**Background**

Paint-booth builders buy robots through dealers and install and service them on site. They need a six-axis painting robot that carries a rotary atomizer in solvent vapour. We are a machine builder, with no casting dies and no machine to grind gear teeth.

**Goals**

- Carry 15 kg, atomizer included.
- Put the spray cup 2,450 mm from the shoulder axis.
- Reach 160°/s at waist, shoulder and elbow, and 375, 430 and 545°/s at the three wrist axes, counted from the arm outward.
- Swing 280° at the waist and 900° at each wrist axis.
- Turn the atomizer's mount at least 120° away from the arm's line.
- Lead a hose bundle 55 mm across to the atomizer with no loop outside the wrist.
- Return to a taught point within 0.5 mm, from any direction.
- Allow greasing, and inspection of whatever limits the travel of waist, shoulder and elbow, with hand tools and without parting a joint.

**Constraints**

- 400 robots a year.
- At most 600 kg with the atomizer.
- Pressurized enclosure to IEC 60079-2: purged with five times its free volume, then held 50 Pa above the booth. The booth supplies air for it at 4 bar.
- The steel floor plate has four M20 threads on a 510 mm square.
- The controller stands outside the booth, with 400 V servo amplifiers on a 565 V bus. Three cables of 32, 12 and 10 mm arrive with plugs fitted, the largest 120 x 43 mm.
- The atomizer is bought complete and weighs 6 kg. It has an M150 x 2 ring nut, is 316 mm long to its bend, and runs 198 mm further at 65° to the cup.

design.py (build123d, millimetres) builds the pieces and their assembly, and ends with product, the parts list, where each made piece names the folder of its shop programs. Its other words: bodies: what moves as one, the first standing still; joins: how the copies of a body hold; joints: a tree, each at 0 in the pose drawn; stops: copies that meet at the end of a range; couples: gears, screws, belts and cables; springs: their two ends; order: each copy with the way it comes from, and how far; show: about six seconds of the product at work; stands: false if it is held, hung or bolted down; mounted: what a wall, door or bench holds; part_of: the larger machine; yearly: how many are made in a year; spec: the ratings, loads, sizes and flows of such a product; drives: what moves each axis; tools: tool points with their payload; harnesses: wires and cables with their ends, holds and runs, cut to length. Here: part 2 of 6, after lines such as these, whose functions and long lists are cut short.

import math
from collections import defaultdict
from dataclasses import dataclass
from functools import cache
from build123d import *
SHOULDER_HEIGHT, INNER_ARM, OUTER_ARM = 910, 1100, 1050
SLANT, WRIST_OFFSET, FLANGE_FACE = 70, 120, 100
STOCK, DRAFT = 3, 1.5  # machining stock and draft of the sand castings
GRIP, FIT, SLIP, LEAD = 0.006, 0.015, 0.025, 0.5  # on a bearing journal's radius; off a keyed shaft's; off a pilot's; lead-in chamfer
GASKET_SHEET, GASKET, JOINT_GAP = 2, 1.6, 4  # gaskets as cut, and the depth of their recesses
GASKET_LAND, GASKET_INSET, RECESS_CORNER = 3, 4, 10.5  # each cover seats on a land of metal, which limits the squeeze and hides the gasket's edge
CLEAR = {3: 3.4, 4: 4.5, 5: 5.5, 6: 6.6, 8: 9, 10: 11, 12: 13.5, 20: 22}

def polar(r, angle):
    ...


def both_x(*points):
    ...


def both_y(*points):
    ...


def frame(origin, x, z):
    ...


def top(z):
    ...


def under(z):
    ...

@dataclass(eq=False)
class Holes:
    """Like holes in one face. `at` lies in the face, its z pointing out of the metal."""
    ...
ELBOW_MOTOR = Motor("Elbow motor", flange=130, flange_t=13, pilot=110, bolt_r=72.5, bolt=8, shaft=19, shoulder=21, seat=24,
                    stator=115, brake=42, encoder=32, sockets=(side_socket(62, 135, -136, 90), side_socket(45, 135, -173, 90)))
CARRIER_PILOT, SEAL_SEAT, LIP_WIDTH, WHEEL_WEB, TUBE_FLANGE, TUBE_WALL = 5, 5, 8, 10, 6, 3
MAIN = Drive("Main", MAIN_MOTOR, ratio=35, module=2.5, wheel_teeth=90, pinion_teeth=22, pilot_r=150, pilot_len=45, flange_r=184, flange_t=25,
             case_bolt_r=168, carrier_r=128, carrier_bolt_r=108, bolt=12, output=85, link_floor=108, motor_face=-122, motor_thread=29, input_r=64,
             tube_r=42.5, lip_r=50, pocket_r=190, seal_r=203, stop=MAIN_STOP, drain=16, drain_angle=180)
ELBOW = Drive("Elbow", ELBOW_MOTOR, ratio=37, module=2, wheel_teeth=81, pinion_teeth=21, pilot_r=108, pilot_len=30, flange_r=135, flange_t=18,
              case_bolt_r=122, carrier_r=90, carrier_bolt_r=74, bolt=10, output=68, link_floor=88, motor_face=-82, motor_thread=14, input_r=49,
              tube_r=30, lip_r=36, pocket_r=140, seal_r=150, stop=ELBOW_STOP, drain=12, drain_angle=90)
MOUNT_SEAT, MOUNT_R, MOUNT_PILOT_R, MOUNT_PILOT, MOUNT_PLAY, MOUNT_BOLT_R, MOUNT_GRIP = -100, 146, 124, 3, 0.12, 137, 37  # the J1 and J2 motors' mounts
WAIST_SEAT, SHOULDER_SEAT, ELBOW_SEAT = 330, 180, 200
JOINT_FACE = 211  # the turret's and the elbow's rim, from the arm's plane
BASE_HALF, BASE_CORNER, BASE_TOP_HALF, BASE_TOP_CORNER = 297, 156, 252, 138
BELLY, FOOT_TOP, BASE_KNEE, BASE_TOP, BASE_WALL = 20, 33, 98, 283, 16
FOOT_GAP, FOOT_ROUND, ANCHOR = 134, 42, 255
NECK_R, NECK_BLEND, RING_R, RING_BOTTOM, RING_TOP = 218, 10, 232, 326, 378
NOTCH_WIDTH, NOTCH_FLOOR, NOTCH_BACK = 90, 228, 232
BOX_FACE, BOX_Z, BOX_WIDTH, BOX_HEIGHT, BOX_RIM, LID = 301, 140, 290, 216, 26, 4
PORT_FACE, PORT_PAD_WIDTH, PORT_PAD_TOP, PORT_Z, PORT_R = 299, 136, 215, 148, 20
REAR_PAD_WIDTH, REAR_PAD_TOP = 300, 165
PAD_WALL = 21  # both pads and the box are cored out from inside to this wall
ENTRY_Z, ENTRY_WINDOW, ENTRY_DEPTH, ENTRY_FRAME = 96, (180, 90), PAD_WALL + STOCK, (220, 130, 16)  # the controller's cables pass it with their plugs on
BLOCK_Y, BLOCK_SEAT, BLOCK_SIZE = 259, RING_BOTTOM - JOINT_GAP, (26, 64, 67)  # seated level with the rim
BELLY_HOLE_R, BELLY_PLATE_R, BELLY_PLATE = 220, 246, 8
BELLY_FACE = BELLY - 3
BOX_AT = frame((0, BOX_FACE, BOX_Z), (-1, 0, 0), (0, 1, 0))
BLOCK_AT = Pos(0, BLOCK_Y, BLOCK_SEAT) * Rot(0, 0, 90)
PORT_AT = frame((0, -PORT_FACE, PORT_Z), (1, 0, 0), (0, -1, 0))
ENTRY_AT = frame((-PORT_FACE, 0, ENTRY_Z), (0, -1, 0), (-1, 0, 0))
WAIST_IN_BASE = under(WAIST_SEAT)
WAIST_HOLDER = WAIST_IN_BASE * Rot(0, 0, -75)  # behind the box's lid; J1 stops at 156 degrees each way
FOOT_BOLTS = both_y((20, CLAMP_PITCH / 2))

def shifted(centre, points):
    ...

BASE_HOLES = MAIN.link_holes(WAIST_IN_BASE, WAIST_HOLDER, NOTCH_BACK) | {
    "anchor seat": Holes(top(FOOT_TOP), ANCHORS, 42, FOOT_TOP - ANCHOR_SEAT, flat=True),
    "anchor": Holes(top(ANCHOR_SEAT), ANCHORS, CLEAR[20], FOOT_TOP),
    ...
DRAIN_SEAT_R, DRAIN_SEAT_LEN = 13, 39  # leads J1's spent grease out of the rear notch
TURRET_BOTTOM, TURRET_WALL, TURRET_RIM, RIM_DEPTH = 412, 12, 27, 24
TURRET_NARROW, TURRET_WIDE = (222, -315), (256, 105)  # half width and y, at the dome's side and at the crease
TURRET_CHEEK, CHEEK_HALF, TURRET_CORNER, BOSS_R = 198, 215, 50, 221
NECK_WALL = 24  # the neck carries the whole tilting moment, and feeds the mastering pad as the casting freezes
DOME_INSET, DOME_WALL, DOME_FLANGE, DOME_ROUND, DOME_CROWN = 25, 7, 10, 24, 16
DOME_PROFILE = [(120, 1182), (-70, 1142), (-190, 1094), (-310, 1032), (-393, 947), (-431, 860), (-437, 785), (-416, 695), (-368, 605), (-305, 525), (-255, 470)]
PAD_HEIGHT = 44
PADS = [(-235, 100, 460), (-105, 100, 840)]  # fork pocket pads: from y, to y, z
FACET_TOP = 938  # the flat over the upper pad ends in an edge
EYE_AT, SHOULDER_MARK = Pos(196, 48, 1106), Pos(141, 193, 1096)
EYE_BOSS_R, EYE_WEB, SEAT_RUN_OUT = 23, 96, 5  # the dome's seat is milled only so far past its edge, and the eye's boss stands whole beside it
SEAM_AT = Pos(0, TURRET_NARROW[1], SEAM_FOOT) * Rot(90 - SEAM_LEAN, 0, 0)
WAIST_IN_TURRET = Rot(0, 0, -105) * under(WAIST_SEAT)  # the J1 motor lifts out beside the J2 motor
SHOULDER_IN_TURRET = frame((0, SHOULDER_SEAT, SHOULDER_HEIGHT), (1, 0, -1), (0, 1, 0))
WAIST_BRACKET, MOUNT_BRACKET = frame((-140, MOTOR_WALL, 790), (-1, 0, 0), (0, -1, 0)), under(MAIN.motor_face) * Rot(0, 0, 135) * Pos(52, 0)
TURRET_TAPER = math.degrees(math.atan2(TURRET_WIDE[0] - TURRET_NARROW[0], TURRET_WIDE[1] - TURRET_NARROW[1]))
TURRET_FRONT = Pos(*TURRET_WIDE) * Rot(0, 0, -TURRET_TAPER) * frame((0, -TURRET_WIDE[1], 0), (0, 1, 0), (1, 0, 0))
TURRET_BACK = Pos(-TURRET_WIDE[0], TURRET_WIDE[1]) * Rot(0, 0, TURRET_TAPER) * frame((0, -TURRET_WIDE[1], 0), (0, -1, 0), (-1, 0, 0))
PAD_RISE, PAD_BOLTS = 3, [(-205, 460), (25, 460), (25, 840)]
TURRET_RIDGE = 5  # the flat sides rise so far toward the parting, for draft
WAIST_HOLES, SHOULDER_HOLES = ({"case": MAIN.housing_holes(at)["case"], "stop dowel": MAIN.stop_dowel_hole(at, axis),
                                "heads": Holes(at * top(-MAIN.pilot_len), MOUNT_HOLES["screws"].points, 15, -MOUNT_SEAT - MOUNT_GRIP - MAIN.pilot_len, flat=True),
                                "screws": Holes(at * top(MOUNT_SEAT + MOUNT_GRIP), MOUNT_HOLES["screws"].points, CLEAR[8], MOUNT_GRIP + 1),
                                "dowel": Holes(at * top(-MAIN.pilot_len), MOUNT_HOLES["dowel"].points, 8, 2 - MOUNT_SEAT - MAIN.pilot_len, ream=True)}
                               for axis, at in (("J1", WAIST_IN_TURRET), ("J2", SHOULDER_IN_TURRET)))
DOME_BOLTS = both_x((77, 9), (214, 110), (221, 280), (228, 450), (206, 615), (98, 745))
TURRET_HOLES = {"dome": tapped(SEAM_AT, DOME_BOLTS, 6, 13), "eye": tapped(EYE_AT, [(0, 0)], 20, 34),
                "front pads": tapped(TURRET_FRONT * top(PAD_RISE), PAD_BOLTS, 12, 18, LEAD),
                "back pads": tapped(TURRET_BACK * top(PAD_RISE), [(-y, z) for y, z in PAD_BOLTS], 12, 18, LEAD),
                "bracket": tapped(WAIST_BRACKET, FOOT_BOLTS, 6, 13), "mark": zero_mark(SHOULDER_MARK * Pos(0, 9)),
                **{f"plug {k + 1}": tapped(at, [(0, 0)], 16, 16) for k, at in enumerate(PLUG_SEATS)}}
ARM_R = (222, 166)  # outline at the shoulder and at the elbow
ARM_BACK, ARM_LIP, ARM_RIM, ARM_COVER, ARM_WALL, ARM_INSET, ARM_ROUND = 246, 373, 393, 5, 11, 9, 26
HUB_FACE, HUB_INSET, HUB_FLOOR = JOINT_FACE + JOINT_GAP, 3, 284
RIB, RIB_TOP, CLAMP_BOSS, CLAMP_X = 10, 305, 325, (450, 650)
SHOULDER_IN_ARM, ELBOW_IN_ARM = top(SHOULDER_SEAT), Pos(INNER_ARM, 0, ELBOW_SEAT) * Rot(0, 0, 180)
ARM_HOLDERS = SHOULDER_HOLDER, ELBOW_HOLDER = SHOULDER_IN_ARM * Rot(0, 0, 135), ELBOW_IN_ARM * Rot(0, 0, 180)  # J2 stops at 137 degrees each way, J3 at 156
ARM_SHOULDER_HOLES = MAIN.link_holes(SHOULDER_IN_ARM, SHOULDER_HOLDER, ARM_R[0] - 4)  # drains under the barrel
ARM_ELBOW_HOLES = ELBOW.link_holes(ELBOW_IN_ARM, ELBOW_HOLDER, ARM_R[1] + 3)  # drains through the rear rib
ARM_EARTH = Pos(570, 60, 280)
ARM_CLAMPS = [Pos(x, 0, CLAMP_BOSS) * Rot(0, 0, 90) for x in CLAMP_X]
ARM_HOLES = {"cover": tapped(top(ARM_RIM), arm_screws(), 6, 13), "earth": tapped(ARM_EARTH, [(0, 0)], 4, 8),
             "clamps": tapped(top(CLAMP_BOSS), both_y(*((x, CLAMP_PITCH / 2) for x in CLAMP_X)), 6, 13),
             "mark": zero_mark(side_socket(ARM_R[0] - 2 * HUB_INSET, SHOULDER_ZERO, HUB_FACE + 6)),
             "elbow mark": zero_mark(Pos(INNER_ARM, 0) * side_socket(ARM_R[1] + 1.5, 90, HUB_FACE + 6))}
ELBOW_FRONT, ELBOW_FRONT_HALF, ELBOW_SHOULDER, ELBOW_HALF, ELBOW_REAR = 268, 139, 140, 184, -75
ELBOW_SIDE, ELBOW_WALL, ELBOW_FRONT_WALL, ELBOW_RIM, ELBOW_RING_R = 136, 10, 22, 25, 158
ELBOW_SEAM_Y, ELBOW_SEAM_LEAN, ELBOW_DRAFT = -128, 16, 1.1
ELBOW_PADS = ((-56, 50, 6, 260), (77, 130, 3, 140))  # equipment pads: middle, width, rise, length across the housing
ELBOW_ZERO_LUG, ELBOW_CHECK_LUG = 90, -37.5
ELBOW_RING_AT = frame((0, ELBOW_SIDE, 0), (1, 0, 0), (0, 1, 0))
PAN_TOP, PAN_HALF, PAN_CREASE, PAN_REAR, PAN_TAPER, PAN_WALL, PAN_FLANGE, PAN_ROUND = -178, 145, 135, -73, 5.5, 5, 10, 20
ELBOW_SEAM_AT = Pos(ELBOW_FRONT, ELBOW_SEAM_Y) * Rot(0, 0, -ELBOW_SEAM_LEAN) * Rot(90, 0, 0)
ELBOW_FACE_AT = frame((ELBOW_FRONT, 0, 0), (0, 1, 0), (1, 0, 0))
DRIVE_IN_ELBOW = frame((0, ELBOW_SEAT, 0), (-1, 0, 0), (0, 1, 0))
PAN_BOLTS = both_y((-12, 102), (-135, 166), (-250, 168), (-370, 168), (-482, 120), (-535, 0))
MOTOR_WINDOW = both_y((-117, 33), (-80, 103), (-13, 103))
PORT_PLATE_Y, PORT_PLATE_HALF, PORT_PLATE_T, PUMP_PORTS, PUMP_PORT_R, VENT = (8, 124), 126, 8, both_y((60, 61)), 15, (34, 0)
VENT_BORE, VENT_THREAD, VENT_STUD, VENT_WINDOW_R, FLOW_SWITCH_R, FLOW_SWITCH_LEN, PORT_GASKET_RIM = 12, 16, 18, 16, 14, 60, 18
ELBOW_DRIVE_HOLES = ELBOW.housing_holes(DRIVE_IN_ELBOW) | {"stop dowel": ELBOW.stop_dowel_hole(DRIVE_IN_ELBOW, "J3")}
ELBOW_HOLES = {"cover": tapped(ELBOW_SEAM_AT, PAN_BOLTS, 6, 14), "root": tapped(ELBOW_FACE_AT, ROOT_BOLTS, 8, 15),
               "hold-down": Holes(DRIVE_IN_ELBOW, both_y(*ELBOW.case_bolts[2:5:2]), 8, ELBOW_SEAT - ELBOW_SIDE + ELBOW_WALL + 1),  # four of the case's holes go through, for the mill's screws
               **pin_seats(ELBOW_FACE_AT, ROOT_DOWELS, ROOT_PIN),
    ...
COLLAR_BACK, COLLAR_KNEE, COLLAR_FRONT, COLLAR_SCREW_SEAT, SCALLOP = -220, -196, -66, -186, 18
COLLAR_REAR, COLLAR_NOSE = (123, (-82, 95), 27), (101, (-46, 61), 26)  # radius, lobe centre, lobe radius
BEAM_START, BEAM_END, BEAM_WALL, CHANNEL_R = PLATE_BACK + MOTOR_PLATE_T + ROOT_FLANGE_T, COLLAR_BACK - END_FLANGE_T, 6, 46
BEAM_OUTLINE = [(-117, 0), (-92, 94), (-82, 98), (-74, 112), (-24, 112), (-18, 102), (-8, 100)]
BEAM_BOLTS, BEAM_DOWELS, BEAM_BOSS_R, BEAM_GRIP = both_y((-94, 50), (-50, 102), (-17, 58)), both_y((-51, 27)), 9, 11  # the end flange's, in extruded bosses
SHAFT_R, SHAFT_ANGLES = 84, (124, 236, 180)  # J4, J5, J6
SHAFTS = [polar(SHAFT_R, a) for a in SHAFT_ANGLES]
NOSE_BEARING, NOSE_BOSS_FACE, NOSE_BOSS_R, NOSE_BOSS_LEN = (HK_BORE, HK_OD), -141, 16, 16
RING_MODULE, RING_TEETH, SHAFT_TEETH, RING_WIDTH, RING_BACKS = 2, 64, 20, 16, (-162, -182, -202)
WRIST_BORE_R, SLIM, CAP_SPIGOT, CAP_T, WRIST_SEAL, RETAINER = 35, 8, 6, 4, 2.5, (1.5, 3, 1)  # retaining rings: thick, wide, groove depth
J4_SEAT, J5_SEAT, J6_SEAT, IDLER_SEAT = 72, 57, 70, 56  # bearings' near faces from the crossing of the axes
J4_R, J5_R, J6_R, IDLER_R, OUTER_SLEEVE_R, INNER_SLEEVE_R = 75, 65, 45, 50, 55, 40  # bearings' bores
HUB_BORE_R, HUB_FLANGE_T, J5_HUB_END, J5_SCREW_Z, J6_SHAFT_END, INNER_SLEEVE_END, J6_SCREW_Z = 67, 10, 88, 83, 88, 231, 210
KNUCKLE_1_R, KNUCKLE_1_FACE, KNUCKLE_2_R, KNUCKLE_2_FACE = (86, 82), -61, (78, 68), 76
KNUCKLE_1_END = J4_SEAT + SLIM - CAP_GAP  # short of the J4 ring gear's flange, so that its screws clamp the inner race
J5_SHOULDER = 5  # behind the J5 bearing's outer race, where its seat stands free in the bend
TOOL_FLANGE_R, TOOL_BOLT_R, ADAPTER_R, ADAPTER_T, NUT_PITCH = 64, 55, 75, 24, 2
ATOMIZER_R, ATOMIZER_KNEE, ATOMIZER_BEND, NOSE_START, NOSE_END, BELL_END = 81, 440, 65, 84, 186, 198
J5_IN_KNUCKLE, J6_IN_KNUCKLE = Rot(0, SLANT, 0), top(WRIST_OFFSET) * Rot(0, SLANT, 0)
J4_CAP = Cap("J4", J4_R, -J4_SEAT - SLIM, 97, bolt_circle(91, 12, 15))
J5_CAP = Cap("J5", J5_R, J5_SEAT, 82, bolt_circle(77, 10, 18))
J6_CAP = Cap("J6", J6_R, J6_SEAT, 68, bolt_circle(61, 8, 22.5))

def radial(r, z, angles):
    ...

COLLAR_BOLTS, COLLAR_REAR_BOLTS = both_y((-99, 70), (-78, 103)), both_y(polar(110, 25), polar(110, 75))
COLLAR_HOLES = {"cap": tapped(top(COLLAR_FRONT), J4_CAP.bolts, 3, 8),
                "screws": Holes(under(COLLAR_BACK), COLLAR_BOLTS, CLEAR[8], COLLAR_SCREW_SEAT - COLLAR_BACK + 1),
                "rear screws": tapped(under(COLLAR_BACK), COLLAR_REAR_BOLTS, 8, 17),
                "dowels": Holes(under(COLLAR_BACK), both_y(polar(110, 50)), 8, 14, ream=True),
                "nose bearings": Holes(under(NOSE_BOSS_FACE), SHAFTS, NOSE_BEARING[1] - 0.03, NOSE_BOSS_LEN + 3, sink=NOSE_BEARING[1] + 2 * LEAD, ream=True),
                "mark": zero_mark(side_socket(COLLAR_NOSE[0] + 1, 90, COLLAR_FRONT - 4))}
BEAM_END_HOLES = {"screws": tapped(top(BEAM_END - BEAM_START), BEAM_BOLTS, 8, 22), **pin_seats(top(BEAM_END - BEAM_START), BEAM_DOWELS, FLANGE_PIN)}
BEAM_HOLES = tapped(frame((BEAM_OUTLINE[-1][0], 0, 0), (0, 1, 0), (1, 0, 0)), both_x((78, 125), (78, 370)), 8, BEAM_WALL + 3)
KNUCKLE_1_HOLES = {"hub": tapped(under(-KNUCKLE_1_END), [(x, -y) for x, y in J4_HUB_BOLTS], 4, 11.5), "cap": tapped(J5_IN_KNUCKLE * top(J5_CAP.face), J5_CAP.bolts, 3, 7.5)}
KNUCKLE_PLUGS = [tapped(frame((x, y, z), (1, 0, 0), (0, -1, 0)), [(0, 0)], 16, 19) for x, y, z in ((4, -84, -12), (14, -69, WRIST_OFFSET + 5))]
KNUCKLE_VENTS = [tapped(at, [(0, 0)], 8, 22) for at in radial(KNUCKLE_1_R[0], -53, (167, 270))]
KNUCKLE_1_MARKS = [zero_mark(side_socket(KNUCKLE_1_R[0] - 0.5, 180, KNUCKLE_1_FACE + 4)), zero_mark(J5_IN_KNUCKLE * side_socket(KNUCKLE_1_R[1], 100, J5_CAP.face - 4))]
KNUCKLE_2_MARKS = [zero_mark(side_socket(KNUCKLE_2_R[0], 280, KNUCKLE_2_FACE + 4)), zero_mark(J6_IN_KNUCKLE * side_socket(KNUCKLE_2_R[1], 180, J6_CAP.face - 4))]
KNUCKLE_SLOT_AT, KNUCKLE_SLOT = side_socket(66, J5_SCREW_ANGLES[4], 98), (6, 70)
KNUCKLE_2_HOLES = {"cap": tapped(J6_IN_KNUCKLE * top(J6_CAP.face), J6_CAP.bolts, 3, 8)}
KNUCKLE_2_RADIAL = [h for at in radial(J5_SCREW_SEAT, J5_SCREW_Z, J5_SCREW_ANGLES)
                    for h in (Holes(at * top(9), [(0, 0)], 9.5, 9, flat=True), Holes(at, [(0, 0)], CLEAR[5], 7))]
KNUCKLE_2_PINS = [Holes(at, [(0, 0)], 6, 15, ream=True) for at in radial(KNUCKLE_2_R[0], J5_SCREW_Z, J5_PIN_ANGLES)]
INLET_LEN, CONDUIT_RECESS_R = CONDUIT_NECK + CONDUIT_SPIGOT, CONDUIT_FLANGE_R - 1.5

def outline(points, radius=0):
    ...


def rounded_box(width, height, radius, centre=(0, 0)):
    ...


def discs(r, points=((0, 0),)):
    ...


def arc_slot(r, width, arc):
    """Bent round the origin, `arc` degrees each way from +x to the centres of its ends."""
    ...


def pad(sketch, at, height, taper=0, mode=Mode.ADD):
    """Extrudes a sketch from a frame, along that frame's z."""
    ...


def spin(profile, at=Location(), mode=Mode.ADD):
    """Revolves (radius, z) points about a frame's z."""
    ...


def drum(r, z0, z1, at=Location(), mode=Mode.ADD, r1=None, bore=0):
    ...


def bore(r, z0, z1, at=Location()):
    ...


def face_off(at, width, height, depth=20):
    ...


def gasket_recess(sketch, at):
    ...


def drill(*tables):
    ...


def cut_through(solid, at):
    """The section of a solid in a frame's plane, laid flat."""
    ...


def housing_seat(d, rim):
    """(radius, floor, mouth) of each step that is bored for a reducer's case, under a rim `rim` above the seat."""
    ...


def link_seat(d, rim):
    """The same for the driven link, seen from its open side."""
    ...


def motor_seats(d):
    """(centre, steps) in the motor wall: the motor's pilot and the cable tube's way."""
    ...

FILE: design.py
def lip_seat(d, proud=0):
    """The cable tube's seal goes in from the gear room, so that the grease presses it onto a shoulder."""
    return [(d.lip_r, d.gear_floor - LIP_WIDTH, d.gear_floor + proud)]


def tube_seat(d):
    return [(d.tube_r, d.output - d.link_floor - 1, 0)]


def motor_wall(d, r, margin):
    """The wall that carries a motor, seen along the axis."""
    with BuildSketch() as wall:
        Circle(r)
        add(rounded_box(d.motor.flange + margin, d.motor.flange + margin, 20, (d.offset, 0)))
        fillet([v for v in wall.vertices() if v.X > 0 and abs(v.Y) > 1 and abs(math.hypot(v.X, v.Y) - r) < 0.01], 12)
    return wall.sketch


def bore_steps(steps, at):
    for r, floor, mouth in steps:
        spin([(0, floor), (r, floor), (r, mouth - LEAD), (r + LEAD, mouth), (r + LEAD, mouth + 1), (0, mouth + 1)], at, Mode.SUBTRACT)


def gear_case(d, at, face, r):
    """Leaves the drum round a centre gear and its pinion standing in a cored room."""
    spin([(0, face - STOCK), (r, face - STOCK), (r + 1, -d.pilot_len - 34), (d.case_bolt_r + 14, -d.pilot_len + 6),
          (d.seal_r + 9, -d.pilot_len + 6), (d.seal_r + 9, 40), (0, 40)], at, Mode.SUBTRACT)
    drum(d.pinion_room + 14, face - STOCK, -10, at * Pos(d.offset, 0), Mode.SUBTRACT)


def gear_room(d, at, rim, floor, r):
    """The cored room of the spur stage, open through the reducer's seat and toward the motor."""
    step = -d.pilot_len - 1 + STOCK
    spin([(0, d.motor_face - 9), (d.tube_r - STOCK, d.motor_face - 9), (d.tube_r - STOCK, floor), (r - 1, floor), (r, step),
          (d.pilot_r - STOCK, step), (d.pilot_r - STOCK, STOCK), (d.pocket_r - STOCK, STOCK), (d.pocket_r - STOCK, rim + 10), (0, rim + 10)], at)
    drum(d.pinion_room + 2, floor, step + 1, at * Pos(d.offset, 0))


def machine_housing(d, at, rim, rim_r):
    bore(rim_r, rim, rim + 20, at)
    bore_steps(housing_seat(d, rim), at)


def ridge(at, half):
    """Trims the stock on a face that lies across the parting to a flat roof, for draft."""
    for lean in (-1.05, 1.05):
        split(bisect_by=Plane(at * top(1.7 + half * math.tan(math.radians(1.05))) * Rot(0, lean, 0)), keep=Keep.BOTTOM)


def link_pocket(d, at, rim, mode=Mode.SUBTRACT):
    """The cast pocket that takes a reducer's output side."""
    floor = d.pocket_floor - STOCK
    spin([(0, rim - 10), (d.pocket_r - STOCK, rim - 10), (d.pocket_r - STOCK - 2, floor - 4), (d.pocket_r - STOCK - 6, floor), (0, floor)], at, mode)


def link_bosses(d, holder, drain):
    """Leaves metal standing in a cored room round the stop holder and the grease drain."""
    s = d.stop
    pad(arc_slot(s.r, s.width + 24, s.ear_arc), holder * top(d.pocket_floor + 10), s.plug_depth + STOCK - 10, 10, Mode.SUBTRACT)
    drum(d.drain - 1.5, -drain.depth, -3, drain.at, Mode.SUBTRACT, r1=d.drain + 2)


def holder_window(s):
    return arc_slot(s.r, s.width, s.plug_arc)


def holder_seat(s):
    return arc_slot(s.r, s.width + 3, s.ear_arc)


def machine_link(d, at, rim, rim_r, holder):
    bore(rim_r, rim - 20, rim, at)
    bore_steps(link_seat(d, rim), at * under(0))
    bore(d.carrier_r + 4, d.link_floor, d.link_floor + 10, at)
    bore_steps(tube_seat(d), at * top(d.link_floor))
    pad(holder_window(d.stop), holder * top(d.pocket_floor), d.stop.plug_depth, mode=Mode.SUBTRACT)
    pad(holder_seat(d.stop), holder * top(d.holder_seat), 10, mode=Mode.SUBTRACT)


WAIST_RIM, SHOULDER_RIM, ELBOW_DRIVE_RIM = WAIST_SEAT - RING_BOTTOM, JOINT_FACE - SHOULDER_SEAT, JOINT_FACE - ELBOW_SEAT


# ================================================================ base
def base_body(inset, bottom, height):
    def octagon(half, corner, z):
        half, corner = half - inset, corner - 0.4 * inset
        return top(z) * outline(both_y(*both_x((half, corner), (corner, half))), 30 - inset)

    with BuildPart() as body:
        loft([octagon(BASE_HALF, BASE_CORNER, bottom), octagon(BASE_HALF - 3, BASE_CORNER - 1, BASE_KNEE),
              octagon(BASE_TOP_HALF, BASE_TOP_CORNER, height)], ruled=True)
        fillet(body.edges().group_by(Axis.Z)[-1], 7)
        for angle in (-90, 0, 180):
            notch = rounded_box(100, NOTCH_WIDTH + 1.5 * inset, 8, (NOTCH_BACK + 50 - inset, 0))
            pad(notch, Rot(0, 0, angle) * under(BASE_TOP + 1), BASE_TOP + 1 - NOTCH_FLOOR + inset, 2, Mode.SUBTRACT)
    return body.part


@cache
def base_skin():
    with BuildPart() as skin:
        add(base_body(0, BELLY, BASE_TOP))
        edge = BASE_HALF + 2
        with BuildSketch(mode=Mode.PRIVATE) as foot:
            add(outline([(edge, FOOT_GAP), (edge, edge), (FOOT_GAP, edge), (FOOT_GAP, 230), (230, FOOT_GAP)]))
            corners = foot.vertices().sort_by_distance((edge, edge, 0))
            fillet(corners[0], FOOT_ROUND)
        for angle in range(0, 360, 90):
            pad(foot.sketch, Rot(0, 0, angle) * top(BELLY), FOOT_TOP - BELLY, 3)
            pad(foot.sketch, Rot(0, 0, angle) * under(BELLY), BELLY + STOCK, DRAFT)
        drum(BELLY_PLATE_R + 2, BELLY, BELLY_FACE - STOCK, r1=BELLY_PLATE_R)
        drum(NECK_R, BASE_TOP, RING_BOTTOM - JOINT_GAP + STOCK, r1=NECK_R - 2)
        fillet(skin.edges().filter_by(GeomType.CIRCLE).filter_by_position(Axis.Z, BASE_TOP, BASE_TOP + 1).sort_by(SortBy.RADIUS)[-1], NECK_BLEND)
        pad(rounded_box(BOX_WIDTH + 14, 120, 6, (0, BOX_FACE - 54)), top(BELLY), BOX_Z + BOX_HEIGHT / 2 + 2 - BELLY, 1.1)  # connection box
        pad(rounded_box(PORT_PAD_WIDTH + 8, 80, 12, (0, 34 - PORT_FACE)), top(BELLY), PORT_PAD_TOP - BELLY, 1.2)
        pad(rounded_box(80, REAR_PAD_WIDTH, 12, (35 - PORT_FACE, 0)), top(BELLY), REAR_PAD_TOP - BELLY, 1.2)
        pad(rounded_box(80, 38, 8, (0, BLOCK_Y)), top(240), BLOCK_SEAT + STOCK - 240, 3)  # horn under the mastering block
        link_pocket(MAIN, WAIST_IN_BASE, WAIST_RIM + JOINT_GAP)
    return skin.part


def box_window():
    return rounded_box(BOX_WIDTH - 2 * BOX_RIM, BOX_HEIGHT - 2 * BOX_RIM, 20)


def entry_window():
    return rounded_box(*ENTRY_WINDOW, 12)


def inset_box(width, height, inset, centre=(0, 0)):
    """A gasket or its recess under an oblong cover."""
    return rounded_box(width - 2 * inset, height - 2 * inset, RECESS_CORNER + GASKET_LAND - inset, centre)


def base_recesses():
    return {"lid": (inset_box(BOX_WIDTH, BOX_HEIGHT, GASKET_LAND), BOX_AT), "entry": (inset_box(*ENTRY_FRAME[:2], GASKET_LAND), ENTRY_AT),
            "belly": (discs(BELLY_PLATE_R - GASKET_LAND), under(BELLY_FACE)), "port": (discs(CONDUIT_RECESS_R), PORT_AT)}


@cache
def base_room():
    with BuildPart() as room:
        add(base_body(BASE_WALL, BELLY + BASE_WALL + 2, BASE_TOP - BASE_WALL))
        floor = MAIN.link_floor
        spin([(0, 0), (NECK_R - 12, 0), (NECK_R - 14, floor - 14), (NECK_R - 26, floor - 3), (MAIN.carrier_r + 3, floor - 3),
              (MAIN.carrier_r - 2, floor + STOCK), (0, floor + STOCK)], WAIST_IN_BASE, Mode.SUBTRACT)
        link_bosses(MAIN, WAIST_HOLDER, BASE_HOLES["drain"])
        drum(BELLY_HOLE_R, 5, 45)
        pad(box_window(), BOX_AT * top(-92), 105)
        pad(rounded_box(BOX_WIDTH - 2 * BASE_WALL, BOX_HEIGHT - 2 * BASE_WALL + 2, 10), BOX_AT * under(-PAD_WALL), 66)
        for angle, width, height in ((0, PORT_PAD_WIDTH, PORT_PAD_TOP), (-90, REAR_PAD_WIDTH, REAR_PAD_TOP)):
            pocket = outline(both_x((width / 2 - BASE_WALL, BASE_KNEE - BASE_WALL), (width / 2 - BASE_WALL, height - BASE_WALL)), 8)
            pad(pocket, Rot(0, 0, angle) * side_view(PAD_WALL + 30 - PORT_FACE), 30)
    return room.part


PORT_SEAT = [(PORT_R, -PAD_WALL - STOCK, 0)]


@cache
def make_base():
    with BuildPart() as base:
        add(base_skin())
        add(base_room(), mode=Mode.SUBTRACT)
        face_off(under(0), 700, 700)
        bore(BELLY_PLATE_R + 4, 0, BELLY_FACE)
        machine_link(MAIN, WAIST_IN_BASE, WAIST_RIM + JOINT_GAP, NECK_R + 2, WAIST_HOLDER)
        face_off(BLOCK_AT, 70, 100)
        face_off(BOX_AT, 400, 300)
        face_off(PORT_AT, 160, 300)
        bore_steps(PORT_SEAT, PORT_AT)
        face_off(ENTRY_AT, REAR_PAD_WIDTH + 20, REAR_PAD_TOP)
        pad(entry_window(), ENTRY_AT * under(0), ENTRY_DEPTH, mode=Mode.SUBTRACT)
        bore(DRAIN_SEAT_R, 0, DRAIN_SEAT_LEN, BASE_HOLES["drain"].at)
        for sketch, at in base_recesses().values():
            gasket_recess(sketch, at)
        drill(*BASE_HOLES.values())
    return base.part


# ================================================================ turret and dome
def turret_half_width(y):
    return TURRET_WIDE[0] + (y - TURRET_WIDE[1]) * math.tan(math.radians(TURRET_TAPER))


def arched(half_plan, bottom):
    """Stands on a plan and closes over the shoulder axis in a half turn of that plan."""
    with BuildPart() as body:
        with BuildSketch(Plane.XY.offset(bottom)):
            add(half_plan)
            mirror(about=Plane.YZ)
        extrude(amount=SHOULDER_HEIGHT - bottom)
        revolve(top(SHOULDER_HEIGHT) * half_plan, Axis((0, 0, SHOULDER_HEIGHT), (0, -1, 0)), 180)
    return body.part


@cache
def turret_body(inset, side_inset):
    side, cheek = TURRET_NARROW[1] + side_inset, TURRET_CHEEK - inset
    corner, crease = (turret_half_width(side) - inset, side), (TURRET_WIDE[0] - inset, TURRET_WIDE[1])
    shoulder = (CHEEK_HALF - 0.8 * inset, cheek)
    with BuildSketch() as plan:
        add(outline([(0, side - TURRET_RIDGE), corner, crease, shoulder, (0, cheek + TURRET_RIDGE)]))
        fillet(plan.vertices().sort_by_distance((*corner, 0))[0], TURRET_CORNER - inset)
        fillet(plan.vertices().sort_by_distance((*shoulder, 0))[0], 105 - inset)
    with BuildPart() as body:
        low = TURRET_BOTTOM + inset
        add(arched(plan.sketch, low - 2))
        fillet(body.edges().group_by(Axis.Z)[0], 23 - inset / 2)
        for lean in (-1.3, 1.3):
            split(bisect_by=Plane(top(low) * Rot(0, lean, 0)))
    return body.part


@cache
def seam_outline(inset):
    return cut_through(turret_body(inset, inset / 2), SEAM_AT)


@cache
def turret_skin():
    with BuildPart() as skin:
        add(turret_body(0, 0))
        axis = frame((0, 0, SHOULDER_HEIGHT), (0, 0, -1), (0, 1, 0))
        with BuildPart(mode=Mode.PRIVATE) as shoulder_boss:
            spin([(0, 100), (TURRET_WIDE[0] - 3, 100), (TURRET_WIDE[0] - 3, 110), (BOSS_R - 2, JOINT_FACE + 8), (0, JOINT_FACE + 8)], axis)
            ridge(frame((0, JOINT_FACE, 0), (1, 0, 0), (0, 1, 0)), BOSS_R)
        add(shoulder_boss.part)
        spin([(0, RING_BOTTOM - 8), (NECK_R, RING_BOTTOM - 8), (NECK_R + 5, RING_BOTTOM + 1), (RING_R, RING_BOTTOM + 4), (RING_R, RING_TOP), (NECK_R, RING_TOP + 5),
              (NECK_R, 406), (190, 432), (0, 432)], Rot(0, 0, 90))
        ridge(under(RING_BOTTOM), NECK_R + 5)
        for side in (1, -1):  # zero-mark lugs on the waist ring
            pad(outline(both_x((0, side * 242), (24, side * 241), (34, side * 222))), top(RING_BOTTOM + 5), RING_TOP - RING_BOTTOM - 7)
        with BuildPart(mode=Mode.PRIVATE) as mastering_pad:
            pad(outline(both_x((0, 226), (62, 224), (84, 180))), top(404), 84)
            for face in (top(481), under(411)):
                ridge(face, 84)
        add(mastering_pad.part)
        for face, way in ((TURRET_FRONT, 1), (TURRET_BACK, -1)):
            for start, end, z in PADS:
                pad(rounded_box(end - start, PAD_HEIGHT, PAD_HEIGHT / 2 - 1, (way * (start + end) / 2, z)), face * top(-4), 4 + PAD_RISE, 10)
            pad(rounded_box(end - start + 8, FACET_TOP - z, 5, (way * (start + end) / 2, (FACET_TOP + z) / 2)), face * top(-4), 5, 10)
        pad(rounded_box(54, 30, 4), SHOULDER_MARK * under(0), 42)  # J2 zero mark
        ridge(SEAM_AT, TURRET_WIDE[0])
        with BuildSketch(mode=Mode.PRIVATE) as boss:
            with Locations((-EYE_WEB / 2, 0)):
                SlotCenterToCenter(EYE_WEB, 2 * EYE_BOSS_R)
        pad(boss.sketch, EYE_AT * top(-80), 80 + STOCK)
    return skin.part


@cache
def turret_room():
    with BuildPart() as room:
        add(turret_body(TURRET_WALL, TURRET_WALL))
        split(bisect_by=Plane(SEAM_AT * top(-RIM_DEPTH)), keep=Keep.BOTTOM)
        pad(seam_outline(TURRET_RIM), SEAM_AT * top(-RIM_DEPTH - 1), RIM_DEPTH + 10)
        drum(NECK_R - NECK_WALL, RING_TOP - 10, 440)
        pad(rounded_box(116, 42, 10, (0, 449)), side_view(210), 30)  # cores out the mastering pad
        drum(24, -52, 0, EYE_AT, Mode.SUBTRACT)
        for at in TURRET_HOLES["front pads"].spots() + TURRET_HOLES["back pads"].spots():
            drum(15, -33, -5, at, Mode.SUBTRACT, r1=19)
        pad(rounded_box(20, 60, 8, (FOOT_BOLTS[0][0], 0)), WAIST_BRACKET * under(0), 130, mode=Mode.SUBTRACT)
        for at, rim in TURRET_DRIVES:
            gear_case(MAIN, at, MOUNT_SEAT, MOUNT_R)
            gear_room(MAIN, at, rim, MOUNT_SEAT - STOCK - 1, MOUNT_PILOT_R - 2)
    return room.part


TURRET_DRIVES = ((WAIST_IN_TURRET, WAIST_RIM), (SHOULDER_IN_TURRET, SHOULDER_RIM))
MOUNT_BORE = [(MOUNT_PILOT_R, MOUNT_SEAT - STOCK - 1, -MAIN.pilot_len - 1)]
EYE_SEAT = Holes(EYE_AT * top(STOCK), [(0, 0)], 50, STOCK, flat=True)


@cache
def make_turret():
    with BuildPart() as turret:
        add(turret_skin())
        add(turret_room(), mode=Mode.SUBTRACT)
        pad(offset(seam_outline(0), SEAT_RUN_OUT, mode=Mode.PRIVATE), SEAM_AT, 20, mode=Mode.SUBTRACT)
        gasket_recess(seam_outline(GASKET_LAND), SEAM_AT)
        for at, rim in TURRET_DRIVES:
            machine_housing(MAIN, at, rim, BOSS_R + 3)
            bore_steps(MOUNT_BORE, at)
            for r, x in ((MOUNT_R + 3, 0), (MAIN.pinion_room + 17, MAIN.offset)):
                bore(r, MOUNT_SEAT, MOUNT_SEAT - STOCK - 2, at * Pos(x, 0))
        drill(EYE_SEAT, *WAIST_HOLES.values(), *SHOULDER_HOLES.values(), *TURRET_HOLES.values())
    return turret.part


def flange(shape, thickness):
    """A cover's flange, drawn in a little toward its top for draft."""
    middle = shape.bounding_box().center()
    loft([top(-STOCK) * shape, top(thickness) * scale(shape, 0.998, about=middle, mode=Mode.PRIVATE)], ruled=True)


@cache
def dome_body(wall):
    """The dome without its flange, in the seam's frame; with a wall, the room inside it."""
    inset = DOME_INSET + wall
    with BuildSketch() as side:
        with BuildLine():
            crest = Spline(*DOME_PROFILE, mode=Mode.PRIVATE)
            points = [crest @ (k / 12) + (crest % (k / 12)).rotate(Axis.Z, 90) * wall for k in range(13)]
            Spline(*points)
            Polyline(points[-1], (200, 400), (200, points[0].Y), points[0])
        make_face()
    sink = Vector(Plane(SEAM_AT).z_dir) * -DOME_CROWN
    with BuildPart() as body:
        loft([Pos(sink * abs(k) + Vector(260 * k, 0, 0)) * (Plane.YZ * side.sketch) for k in (-1, 0, 1)])
        add(arched(outline([(0, -480), (turret_half_width(-480) - inset, -480), (turret_half_width(110) - inset, 110), (0, 110)]), 380), mode=Mode.INTERSECT)
        split(bisect_by=Plane(SEAM_AT * top(-30)), keep=Keep.TOP)
        crown = body.faces().filter_by(GeomType.BSPLINE).sort_by(SortBy.AREA)[-1]
        fillet([e for e in crown.edges() if Plane(SEAM_AT).to_local_coords(e @ 0.5).Z > -25], DOME_ROUND - wall)
        split(bisect_by=Plane(SEAM_AT * top(-STOCK - 1 if wall else 1)), keep=Keep.TOP)
    return SEAM_AT.inverse() * body.part


@cache
def dome_skin():
    with BuildPart() as dome:
        flange(seam_outline(0), DOME_FLANGE)
        add(dome_body(0))
    return dome.part


def cover_holes(points, flange):
    return [Holes(top(flange), points, 12, 5, flat=True), Holes(top(flange - 5), points, CLEAR[6], flange - 4)]


DOME_HOLES, PAN_HOLES = cover_holes(DOME_BOLTS, DOME_FLANGE), cover_holes(PAN_BOLTS, PAN_FLANGE)


@cache
def make_dome():
    with BuildPart() as dome:
        add(dome_skin())
        add(dome_body(DOME_WALL), mode=Mode.SUBTRACT)
        split(bisect_by=Plane.XY, keep=Keep.TOP)
        drill(*DOME_HOLES)
    return dome.part

# ================================================================ inner arm
def arm_outline(inset):
    big, small = (r - inset for r in ARM_R)
    angle = math.degrees(math.acos((big - small) / INNER_ARM))
    (ax, ay), (bx, by) = polar(big, angle), polar(small, angle)
    with BuildSketch() as sketch:
        with BuildLine():
            ThreePointArc((ax, ay), (-big, 0), (ax, -ay))
            Line((ax, -ay), (INNER_ARM + bx, -by))
            ThreePointArc((INNER_ARM + bx, -by), (INNER_ARM + small, 0), (INNER_ARM + bx, by))
            Line((INNER_ARM + bx, by), (ax, ay))
        make_face()
    return sketch.sketch


def arm_trough(inset, start, bottom, radius):
    with BuildPart() as trough:
        pad(arm_outline(inset), under(start), start - bottom, DRAFT)
        fillet(trough.edges().group_by(Axis.Z)[0], radius)
    return trough.part


ARM_ENDS = ((MAIN, SHOULDER_IN_ARM, SHOULDER_RIM + JOINT_GAP, ARM_R[0]), (ELBOW, ELBOW_IN_ARM, ELBOW_DRIVE_RIM + JOINT_GAP, ARM_R[1]))


@cache
def arm_room():
    with BuildPart() as room:
        add(arm_trough(ARM_INSET + ARM_WALL, ARM_RIM + STOCK + 1, ARM_BACK + ARM_WALL, ARM_ROUND - ARM_WALL))
        for d, at, _, r in ARM_ENDS:
            centre = Pos(at.position.X, 0)
            drum(r - 6, ARM_BACK, HUB_FLOOR, centre, Mode.SUBTRACT, r1=r - 14)
            drum(d.carrier_r + 3, d.link_floor - 5, d.link_floor + STOCK, at, Mode.SUBTRACT, r1=d.carrier_r - 3)
        link_bosses(MAIN, SHOULDER_HOLDER, ARM_SHOULDER_HOLES["drain"])
        link_bosses(ELBOW, ELBOW_HOLDER, ARM_ELBOW_HOLES["drain"])
        drum(10, -30, STOCK, ARM_EARTH, Mode.SUBTRACT, r1=8)
        zigzag = [(190, -80), (350, 195), (550, -185), (750, 175), (960, -60)]
        for a, b in zip(zigzag, zigzag[1:]):  # diagonal ribs
            along = Pos((a[0] + b[0]) / 2, (a[1] + b[1]) / 2, ARM_BACK) * Rot(0, 0, math.degrees(math.atan2(b[1] - a[1], b[0] - a[0])))
            pad(rounded_box(math.dist(a, b) + 20, RIB + 2, 0), along, RIB_TOP - ARM_BACK, 2, Mode.SUBTRACT)
        for x in CLAMP_X:
            pad(rounded_box(28, 64, 10, (x, 0)), top(ARM_BACK), CLAMP_BOSS + STOCK - ARM_BACK, 2, Mode.SUBTRACT)
    return room.part


@cache
def arm_skin():
    with BuildPart() as arm:
        add(arm_trough(ARM_INSET, ARM_LIP, ARM_BACK, ARM_ROUND))
        pad(arm_outline(0), under(ARM_RIM + STOCK), ARM_RIM + STOCK - ARM_LIP, DRAFT)
        for d, at, rim, r in ARM_ENDS:
            drum(r - HUB_INSET, ARM_LIP, HUB_FACE - STOCK, Pos(at.position.X, 0), r1=r - HUB_INSET - 3.5)
            link_pocket(d, at, rim)
        for side in (1, -1):  # zero-mark ribs along the elbow barrel
            pad(rounded_box(28, 18, 4, (INNER_ARM, side * (ARM_R[1] - 4))), under(ARM_RIM + STOCK), ARM_RIM + 2 * STOCK - HUB_FACE, 1.1)
    return arm.part


@cache
def make_inner_arm():
    with BuildPart() as arm:
        add(arm_skin())
        add(arm_room(), mode=Mode.SUBTRACT)
        split(bisect_by=Plane.XY.offset(ARM_RIM), keep=Keep.BOTTOM)
        gasket_recess(arm_outline(GASKET_LAND), top(ARM_RIM))
        for (d, at, rim, r), holder in zip(ARM_ENDS, ARM_HOLDERS):
            machine_link(d, at, rim, r + 6, holder)
        for at in ARM_CLAMPS:
            face_off(at, 80, 50)
        face_off(ARM_EARTH, 30, 30)
        drill(*ARM_SHOULDER_HOLES.values(), *ARM_ELBOW_HOLES.values(), *ARM_HOLES.values())
    return arm.part


# ================================================================ elbow housing and its cover
def side_view(y):
    return frame((0, y, 0), (1, 0, 0), (0, -1, 0))


def elbow_outline(front, front_half, shoulder, half, rear, radius):
    with BuildSketch() as sketch:
        with BuildLine():
            Polyline((rear, -half), (shoulder, -half), (front, -front_half), (front, front_half), (shoulder, half), (rear, half))
            ThreePointArc((rear, half), (rear - half, 0), (rear, -half))
        make_face()
        fillet(sketch.vertices().filter_by_position(Axis.X, shoulder - 1, shoulder + 1), 90)
        fillet(sketch.vertices().group_by(Axis.X)[-1], radius)
    return sketch.sketch


@cache
def elbow_body(inset, front, radius=12):
    slope = (ELBOW_HALF - ELBOW_FRONT_HALF) / (ELBOW_FRONT - ELBOW_SHOULDER)
    shape = elbow_outline(front, ELBOW_FRONT_HALF + 3 - inset + (ELBOW_FRONT - front) * slope, ELBOW_SHOULDER, ELBOW_HALF - inset, ELBOW_REAR, radius)
    with BuildPart() as body:
        pad(shape, side_view(ELBOW_SIDE), 300, ELBOW_DRAFT)
    return body.part


@cache
def elbow_seam(inset, front=ELBOW_FRONT + 5, radius=12):
    return cut_through(elbow_body(inset, front - inset, radius), ELBOW_SEAM_AT)


def elbow_recess(inset=GASKET_LAND):
    return elbow_seam(inset, ELBOW_FRONT, 21 - inset)


def port_recess(inset=GASKET_LAND):
    inner, outer = PORT_PLATE_Y
    return inset_box(outer - inner, 2 * PORT_PLATE_HALF, inset, ((inner + outer) / 2, 0))


@cache
def elbow_skin():
    with BuildPart() as skin:
        add(elbow_body(0, ELBOW_FRONT + 5.9, 7))
        for x, width, rise, length in ELBOW_PADS:
            pad(rounded_box(width, 30, 4, (x, ELBOW_HALF + rise - 15)), side_view(ELBOW_SIDE), length, ELBOW_DRAFT)
        split(bisect_by=Plane(ELBOW_SEAM_AT * top(STOCK)), keep=Keep.BOTTOM)
        height = JOINT_FACE + STOCK - ELBOW_SIDE
        spin([(0, 0), (ELBOW_RING_R + 10, 0), (ELBOW_RING_R + 4, 6), (ELBOW_RING_R + 2, height), (0, height)], ELBOW_RING_AT)
        for angle in (ELBOW_ZERO_LUG, ELBOW_CHECK_LUG):
            pad(rounded_box(22, 24, 4, (ELBOW_RING_R + 2, 0)), ELBOW_RING_AT * Rot(0, 0, angle), height, DRAFT)
    return skin.part


@cache
def elbow_room():
    with BuildPart() as room:
        add(elbow_body(ELBOW_WALL, ELBOW_FRONT - ELBOW_FRONT_WALL + 2))
        split(bisect_by=Plane(side_view(ELBOW_SIDE - ELBOW_WALL)), keep=Keep.TOP)
        fillet(room.edges().group_by(Axis.Y)[-1], 6)
        split(bisect_by=Plane(ELBOW_SEAM_AT * top(-RIM_DEPTH)), keep=Keep.BOTTOM)
        extrude(ELBOW_SEAM_AT * elbow_seam(ELBOW_RIM), RIM_DEPTH + 4, dir=(0, 1, 0), both=True)
        gear_case(ELBOW, DRIVE_IN_ELBOW, ELBOW.motor_face, ELBOW.pilot_r - 14)
        pad(rounded_box(ELBOW_MOTOR.flange + 2, ELBOW_MOTOR.flange + 2, 20, (ELBOW.offset, 0)), DRIVE_IN_ELBOW * top(ELBOW.motor_face - STOCK), 28, mode=Mode.SUBTRACT)
        gear_room(ELBOW, DRIVE_IN_ELBOW, ELBOW_DRIVE_RIM, ELBOW.gear_floor, ELBOW.offset - 16)
    return room.part


@cache
def make_elbow_housing():
    with BuildPart() as elbow:
        add(elbow_skin())
        add(elbow_room(), mode=Mode.SUBTRACT)
        split(bisect_by=Plane(ELBOW_SEAM_AT), keep=Keep.BOTTOM)
        split(bisect_by=Plane(ELBOW_FACE_AT), keep=Keep.BOTTOM)
        pad(motor_wall(ELBOW, ELBOW.pilot_r - 11, 6), DRIVE_IN_ELBOW * under(ELBOW.motor_face), STOCK + 1, mode=Mode.SUBTRACT)
        machine_housing(ELBOW, DRIVE_IN_ELBOW, ELBOW_DRIVE_RIM, ELBOW_RING_R + 16)
        for centre, steps in motor_seats(ELBOW):
            bore_steps(steps, DRIVE_IN_ELBOW * under(ELBOW.motor_face) * Pos(*centre))
        bore_steps(lip_seat(ELBOW), DRIVE_IN_ELBOW)
        gasket_recess(elbow_recess(), ELBOW_SEAM_AT)
        gasket_recess(port_recess(), ELBOW_FACE_AT)
        for window in (outline(MOTOR_WINDOW, 9), discs(PUMP_PORT_R + 3, PUMP_PORTS), discs(VENT_WINDOW_R, [VENT])):
            pad(window, ELBOW_FACE_AT * under(0), ELBOW_FRONT_WALL + 8, mode=Mode.SUBTRACT)
        drill(*ELBOW_DRIVE_HOLES.values(), *ELBOW_HOLES.values())
    return elbow.part


@cache
def pan_body(wall):
    """The elbow cover without its flange, in the seam's frame; with a wall, the room inside it."""
    crest = elbow_outline(ELBOW_FRONT - 24 - wall, ELBOW_FRONT_HALF - 18 - wall, ELBOW_SHOULDER + 15, PAN_HALF - wall, PAN_REAR, 30 - wall)
    nose = (ELBOW_FRONT + 40, PAN_TOP + wall + 70)
    with BuildSketch() as plan:
        add(outline([(-300, PAN_TOP + wall), (PAN_CREASE, PAN_TOP + wall), nose, (nose[0], 40), (-300, 40)]))
        fillet(plan.vertices().sort_by_distance((PAN_CREASE, PAN_TOP, 0))[0], 50 - wall)
    with BuildPart() as body:
        pad(crest, side_view(PAN_TOP - 1) * under(0), 210, -PAN_TAPER)
        pad(plan.sketch, top(-200), 400, mode=Mode.INTERSECT)
        skin = [f for f in body.faces() if f.normal_at().Y < -0.8]
        edges = [e for f in skin for e in f.edges()]
        fillet([e for e in edges if sum(e.is_same(other) for other in edges) == 1], PAN_ROUND - wall)
        split(bisect_by=Plane(ELBOW_SEAM_AT * top(-STOCK - 1 if wall else 1)), keep=Keep.TOP)
    return ELBOW_SEAM_AT.inverse() * body.part


@cache
def pan_skin():
    with BuildPart() as cover:
        flange(elbow_seam(0), PAN_FLANGE)
        add(pan_body(0))
    return cover.part


@cache
def make_elbow_cover():
    with BuildPart() as cover:
        add(pan_skin())
        add(pan_body(PAN_WALL), mode=Mode.SUBTRACT)
        split(bisect_by=Plane.XY, keep=Keep.TOP)
        drill(*PAN_HOLES)
    return cover.part


# ================================================================ outer arm
@cache
def beam_section():
    with BuildSketch() as solid:
        add(outline([*BEAM_OUTLINE, *((x, -y) for x, y in reversed(BEAM_OUTLINE[1:]))]))
        Circle(CHANNEL_R, mode=Mode.SUBTRACT)
        fillet([v for v in solid.vertices() if abs(v.Y) > 1 or v.X < -100], 7)
    with BuildSketch() as voids:  # one for each drive shaft
        x = BEAM_OUTLINE[-1][0] - BEAM_WALL
        add(outline(both_y((BEAM_OUTLINE[0][0] + BEAM_WALL, 0), (-87, 89), (-78, 93), (-70, 106), (-28, 106), (-22, 96), (x, 95))))
        Circle(CHANNEL_R + BEAM_WALL, mode=Mode.SUBTRACT)
        for angle in (28, -28):
            Rectangle(300, BEAM_WALL, rotation=angle, mode=Mode.SUBTRACT)
        add(discs(BEAM_BOSS_R, BEAM_BOLTS + BEAM_DOWELS), mode=Mode.SUBTRACT)
        fillet([v for v in voids.vertices() if abs(v.Y) > 1], 3)
    with BuildSketch() as profile:
        add(solid.sketch)
        add(voids.sketch, mode=Mode.SUBTRACT)
    return profile.sketch


@cache
def make_beam():
    with BuildPart() as beam:
        extrude(beam_section(), BEAM_END - BEAM_START, dir=(0, 0, 1))
        drill(BEAM_HOLES, *BEAM_END_HOLES.values())
    return beam.part


def collar_outline(r, lobe, lobe_r):
    """A circle with two lobes over the upper and lower pinion, joined by tangents."""
    middle, spread = math.degrees(math.atan2(lobe[1], lobe[0])), math.degrees(math.acos((r - lobe_r) / math.hypot(*lobe)))
    a, d = polar(r, middle - spread), polar(r, middle + spread)
    b, tip, c = shifted(lobe, [polar(lobe_r, middle + k * spread) for k in (-1, 0, 1)])
    with BuildSketch() as sketch:
        with BuildLine():
            Line(a, b)
            ThreePointArc(b, tip, c)
            Line(c, d)
            mirror(about=Plane.XZ)
            ThreePointArc(d, (-r, 0), (d[0], -d[1]))
            ThreePointArc((a[0], -a[1]), (r, 0), a)
        make_face()
    return sketch.sketch


def bearing_seat(cap, floor):
    """Steps for a wrist bearing and the shoulder behind it."""
    return [(cap.bearing_r + SLIM, cap.seat, cap.face), (cap.bearing_r + SLIM - 2.5, floor, cap.seat)]


COLLAR_SEAT = bearing_seat(J4_CAP, -100)


@cache
def collar_skin():
    with BuildPart() as skin:
        r, lobe, lobe_r = COLLAR_REAR
        loft([top(COLLAR_BACK - STOCK) * collar_outline(*COLLAR_REAR), top(COLLAR_KNEE) * collar_outline(r - 1, lobe, lobe_r - 1),
              top(COLLAR_FRONT + STOCK) * collar_outline(*COLLAR_NOSE)], ruled=True)
    return skin.part


@cache
def collar_room():
    back = COLLAR_BACK - STOCK - 1
    with BuildPart() as room:
        spin([(0, back), (99, back), (96, -150), (89, -100), (78, -92), (77, -60), (0, -60)])
        with BuildSketch(mode=Mode.PRIVATE) as boss:
            SlotCenterPoint((SHAFT_R + NOSE_BOSS_R, 0), (SHAFT_R, 0), 2 * NOSE_BOSS_R)
        for centre, angle, ring_back in zip(SHAFTS, SHAFT_ANGLES, RING_BACKS):
            drum(29, back, ring_back + RING_WIDTH + 5, Pos(*centre), r1=27)
            drum(22, back, NOSE_BOSS_FACE, Pos(*centre), r1=20)
            pad(boss.sketch, Rot(0, 0, angle) * top(NOSE_BOSS_FACE), NOSE_BOSS_LEN, mode=Mode.SUBTRACT)
    return room.part


SCALLOPS = [Pos(x, y, COLLAR_SCREW_SEAT) * Rot(0, 0, math.degrees(math.atan2(y, x))) for x, y in COLLAR_BOLTS]


@cache
def make_collar():
    with BuildPart() as collar:
        add(collar_skin())
        add(collar_room(), mode=Mode.SUBTRACT)
        with BuildSketch(mode=Mode.PRIVATE) as scallop:
            SlotCenterPoint((SCALLOP / 2, 0), (0, 0), SCALLOP)
        for at in SCALLOPS:
            pad(scallop.sketch, at, COLLAR_FRONT - COLLAR_SCREW_SEAT, mode=Mode.SUBTRACT)
        face_off(top(COLLAR_FRONT), 300, 300)
        face_off(under(COLLAR_BACK), 300, 300)
        bore_steps(COLLAR_SEAT, Location())
        drill(*COLLAR_HOLES.values())
    return collar.part


# ================================================================ wrist knuckles
def knuckle_bend(wall):
    """The first knuckle's bend: circles on planes that fan from the J4 face to the J5 face."""
    start, end = Vector(0, 0, KNUCKLE_1_FACE - 2), (J5_IN_KNUCKLE * top(J5_CAP.face + 2)).position
    inside = [start + Vector(KNUCKLE_1_R[0], 0, 0), end + Plane(J5_IN_KNUCKLE).x_dir * KNUCKLE_1_R[1]]
    sections = []
    for share in (k / 6 for k in range(7)):
        r = KNUCKLE_1_R[0] + (KNUCKLE_1_R[1] - KNUCKLE_1_R[0]) * share - 2 * math.sin(math.pi * share)
        sections.append(Pos(inside[0] + (inside[1] - inside[0]) * share) * Rot(0, SLANT * share, 0) * Pos(-r, 0)
                        * discs(r - wall * (2 - math.sin(math.pi * share) ** 0.5)))
    with BuildPart() as bend:
        loft(sections)
    return bend.part


KNUCKLE_1_BORE, KNUCKLE_1_SEAT = [(HUB_BORE_R, 34, KNUCKLE_1_END)], bearing_seat(J5_CAP, 34)
KNUCKLE_1_SPIGOT = [(J4_R + 3, -KNUCKLE_1_FACE - 1), (J4_R + GRIP, -KNUCKLE_1_FACE)]  # radius and shoulder, seen from the open end
KNUCKLE_2_BORE = [(J5_R + SLIP, -J5_HUB_END - 0.5, -KNUCKLE_2_FACE), (57, -106, -J5_HUB_END - 0.5)]  # the second step passes over the liner
KNUCKLE_2_SEAT = bearing_seat(J6_CAP, 20)


@cache
def knuckle_1_skin():
    with BuildPart() as skin:
        add(knuckle_bend(0))
        drum(J4_R + 5, KNUCKLE_1_FACE, -KNUCKLE_1_END - 2)
    return skin.part


@cache
def knuckle_1_room():
    with BuildPart() as room:
        add(knuckle_bend(10))
        inner, outer, back = KNUCKLE_1_SEAT[1][0] - 2, KNUCKLE_1_R[0], J5_SEAT - J5_SHOULDER
        spin([(inner, back), (outer, back - 4), (outer, J5_CAP.face), (inner, J5_CAP.face)], J5_IN_KNUCKLE, Mode.SUBTRACT)  # leaves the J5 bearing's seat standing all round
        fillet(room.faces().filter_by(GeomType.CONE).edges().filter_by(GeomType.BSPLINE), 3)
        drum(HUB_BORE_R - 3, KNUCKLE_1_FACE - 1, -90)
        drum(59, J5_CAP.face + 1, J5_CAP.face + 8, J5_IN_KNUCKLE)
    return room.part


def turn_spigot(steps, end, at):
    for r, shoulder in steps:
        spin([(r, shoulder), (r + 14, shoulder), (r + 14, end), (r - LEAD, end), (r, end - LEAD)], at, Mode.SUBTRACT)


@cache
def make_knuckle_1():
    with BuildPart() as knuckle:
        add(knuckle_1_skin())
        add(knuckle_1_room(), mode=Mode.SUBTRACT)
        face_off(under(-KNUCKLE_1_END), 200, 200)
        turn_spigot(KNUCKLE_1_SPIGOT, KNUCKLE_1_END, under(0))
        bore_steps(KNUCKLE_1_BORE, under(0))
        face_off(J5_IN_KNUCKLE * top(J5_CAP.face), 200, 200)
        bore_steps(KNUCKLE_1_SEAT, J5_IN_KNUCKLE)
        drill(*KNUCKLE_1_HOLES.values(), KNUCKLE_PLUGS[0], *KNUCKLE_VENTS, *KNUCKLE_1_MARKS)
    return knuckle.part


def capsule(r, neck_r, length):
    with BuildPart() as body:
        with BuildSketch(Plane.XZ):
            with BuildLine():
                RadiusArc((r, 0), (0, -r), r)
                Polyline((r, 0), *([(r, 25), (neck_r, 45)] if neck_r < r else []), (neck_r, length), (0, length), (0, -r))
            make_face()
        revolve(axis=Axis.Z)
    return body.part


@cache
def knuckle_2_skin():
    with BuildPart() as skin:
        add(J6_IN_KNUCKLE * capsule(KNUCKLE_2_R[1], KNUCKLE_2_R[1], J6_CAP.face + 2))
        split(bisect_by=Plane.XY.offset(KNUCKLE_2_FACE - 1), keep=Keep.TOP)
        r, end = KNUCKLE_2_R[0], KNUCKLE_2_FACE - 2
        spin([(0, end), (r, end), (r - 1, 92), (r - 8, 98), (55, 135), (0, 135)])
    return skin.part


@cache
def knuckle_2_room():
    with BuildPart() as room:
        add(J6_IN_KNUCKLE * capsule(KNUCKLE_2_R[1] - 9, J6_R + 3, J6_CAP.face + 8))
        drum(49, J5_SEAT, 110)
    return room.part


@cache
def make_knuckle_2():
    with BuildPart() as knuckle:
        add(knuckle_2_skin())
        add(knuckle_2_room(), mode=Mode.SUBTRACT)
        face_off(under(KNUCKLE_2_FACE), 200, 200)
        bore_steps(KNUCKLE_2_BORE, under(0))
        face_off(J6_IN_KNUCKLE * top(J6_CAP.face), 150, 150)
        bore_steps(KNUCKLE_2_SEAT, J6_IN_KNUCKLE)
        face_off(KNUCKLE_SLOT_AT, *KNUCKLE_SLOT)
        drill(*KNUCKLE_2_HOLES.values(), *KNUCKLE_2_RADIAL, *KNUCKLE_2_PINS, KNUCKLE_PLUGS[1], *KNUCKLE_2_MARKS)
    return knuckle.part


# ================================================================ rotary atomizer (bought): z along J6
ATOMIZER_FACE, ATOMIZER_STEP = FLANGE_FACE + ADAPTER_T, 295
NOSE_AT = top(ATOMIZER_KNEE) * Rot(0, ATOMIZER_BEND, 0)
# Inside the nose, z from the knee. The turbine's hollow spindle floats on air, and its wheel and the cup's hub hold it endwise
TURBINE_R, TURBINE_BACK, TURBINE_NOSE_R, TURBINE_NOSE, TURBINE_WAY_R = 44, 50, 22, 170, 37
SPINDLE_R, SPINDLE_BORE_R, SPINDLE_THREAD, SPINDLE_END, AIR_GAP = 10, 5, 16, 179, 0.04
WHEEL_R, WHEEL_BACK, WHEEL_FRONT, BLADES, BLADE_HEIGHT = 30, 66, 72, 18, 6
JET_R, JETS, JET_D, PLENUM_END = 36, 24, 1.5, 160  # shaping air leaves the shroud in a ring behind the cup's edge
# Paint passes a needle valve and a fixed tube through the spindle. Pilot air lifts the needle against its spring
VALVE_R, VALVE_FLOOR, VALVE_GUIDE, VALVE_INLET, VALVE_SEAT, NEEDLE_R, NEEDLE_LIFT, FEED_BORE_R = 10, -29, 4, 35, 42, 2, 3, 1.5
PISTON_BACK, PISTON_FRONT = -9, -3
PORT_RING_R, HOSE_DEPTH, SPRING_VENT_D = 23, 18, 2
# Each way: bore, hose, angle of its port in the back face, and its further points in the nose
ATOMIZER_WAYS = {"paint": (4, 6, 80, [(*polar(PORT_RING_R, 80), VALVE_INLET), (0, 0, VALVE_INLET)]),
                 "pilot air": (2.5, 4, 280, [(0, 0, 0)]),
                 "turbine air": (6, 8, 130, [(*polar(TURBINE_WAY_R, 130), z) for z in (30, TURBINE_BACK + 1)]),
                 "bearing air": (4, 6, 30, [(*polar(TURBINE_WAY_R, 30), z) for z in (38, TURBINE_BACK + 1)]),
                 "shaping air": (8, 10, 230, [(*polar(58, 230), z) for z in (35, NOSE_START + 1)]),
                 "exhaust": (10, 12, 330, [(*polar(PORT_RING_R, 330), TURBINE_BACK + 1)])}


def passage(d, *points):
    """Bores a way from point to point."""
    for a, b in zip(points, points[1:]):
        along = Vector(b) - Vector(a)
        bore(d / 2, 0, along.length, Plane(a, z_dir=along).location)
    for corner in points[1:-1]:
        with Locations(corner):
            Sphere(d / 2 + 0.4, mode=Mode.SUBTRACT)


def spanner_holes(r, z, d, angles):
    return [Holes(at, [(0, 0)], d, 5, flat=True) for at in radial(r, z, angles)]
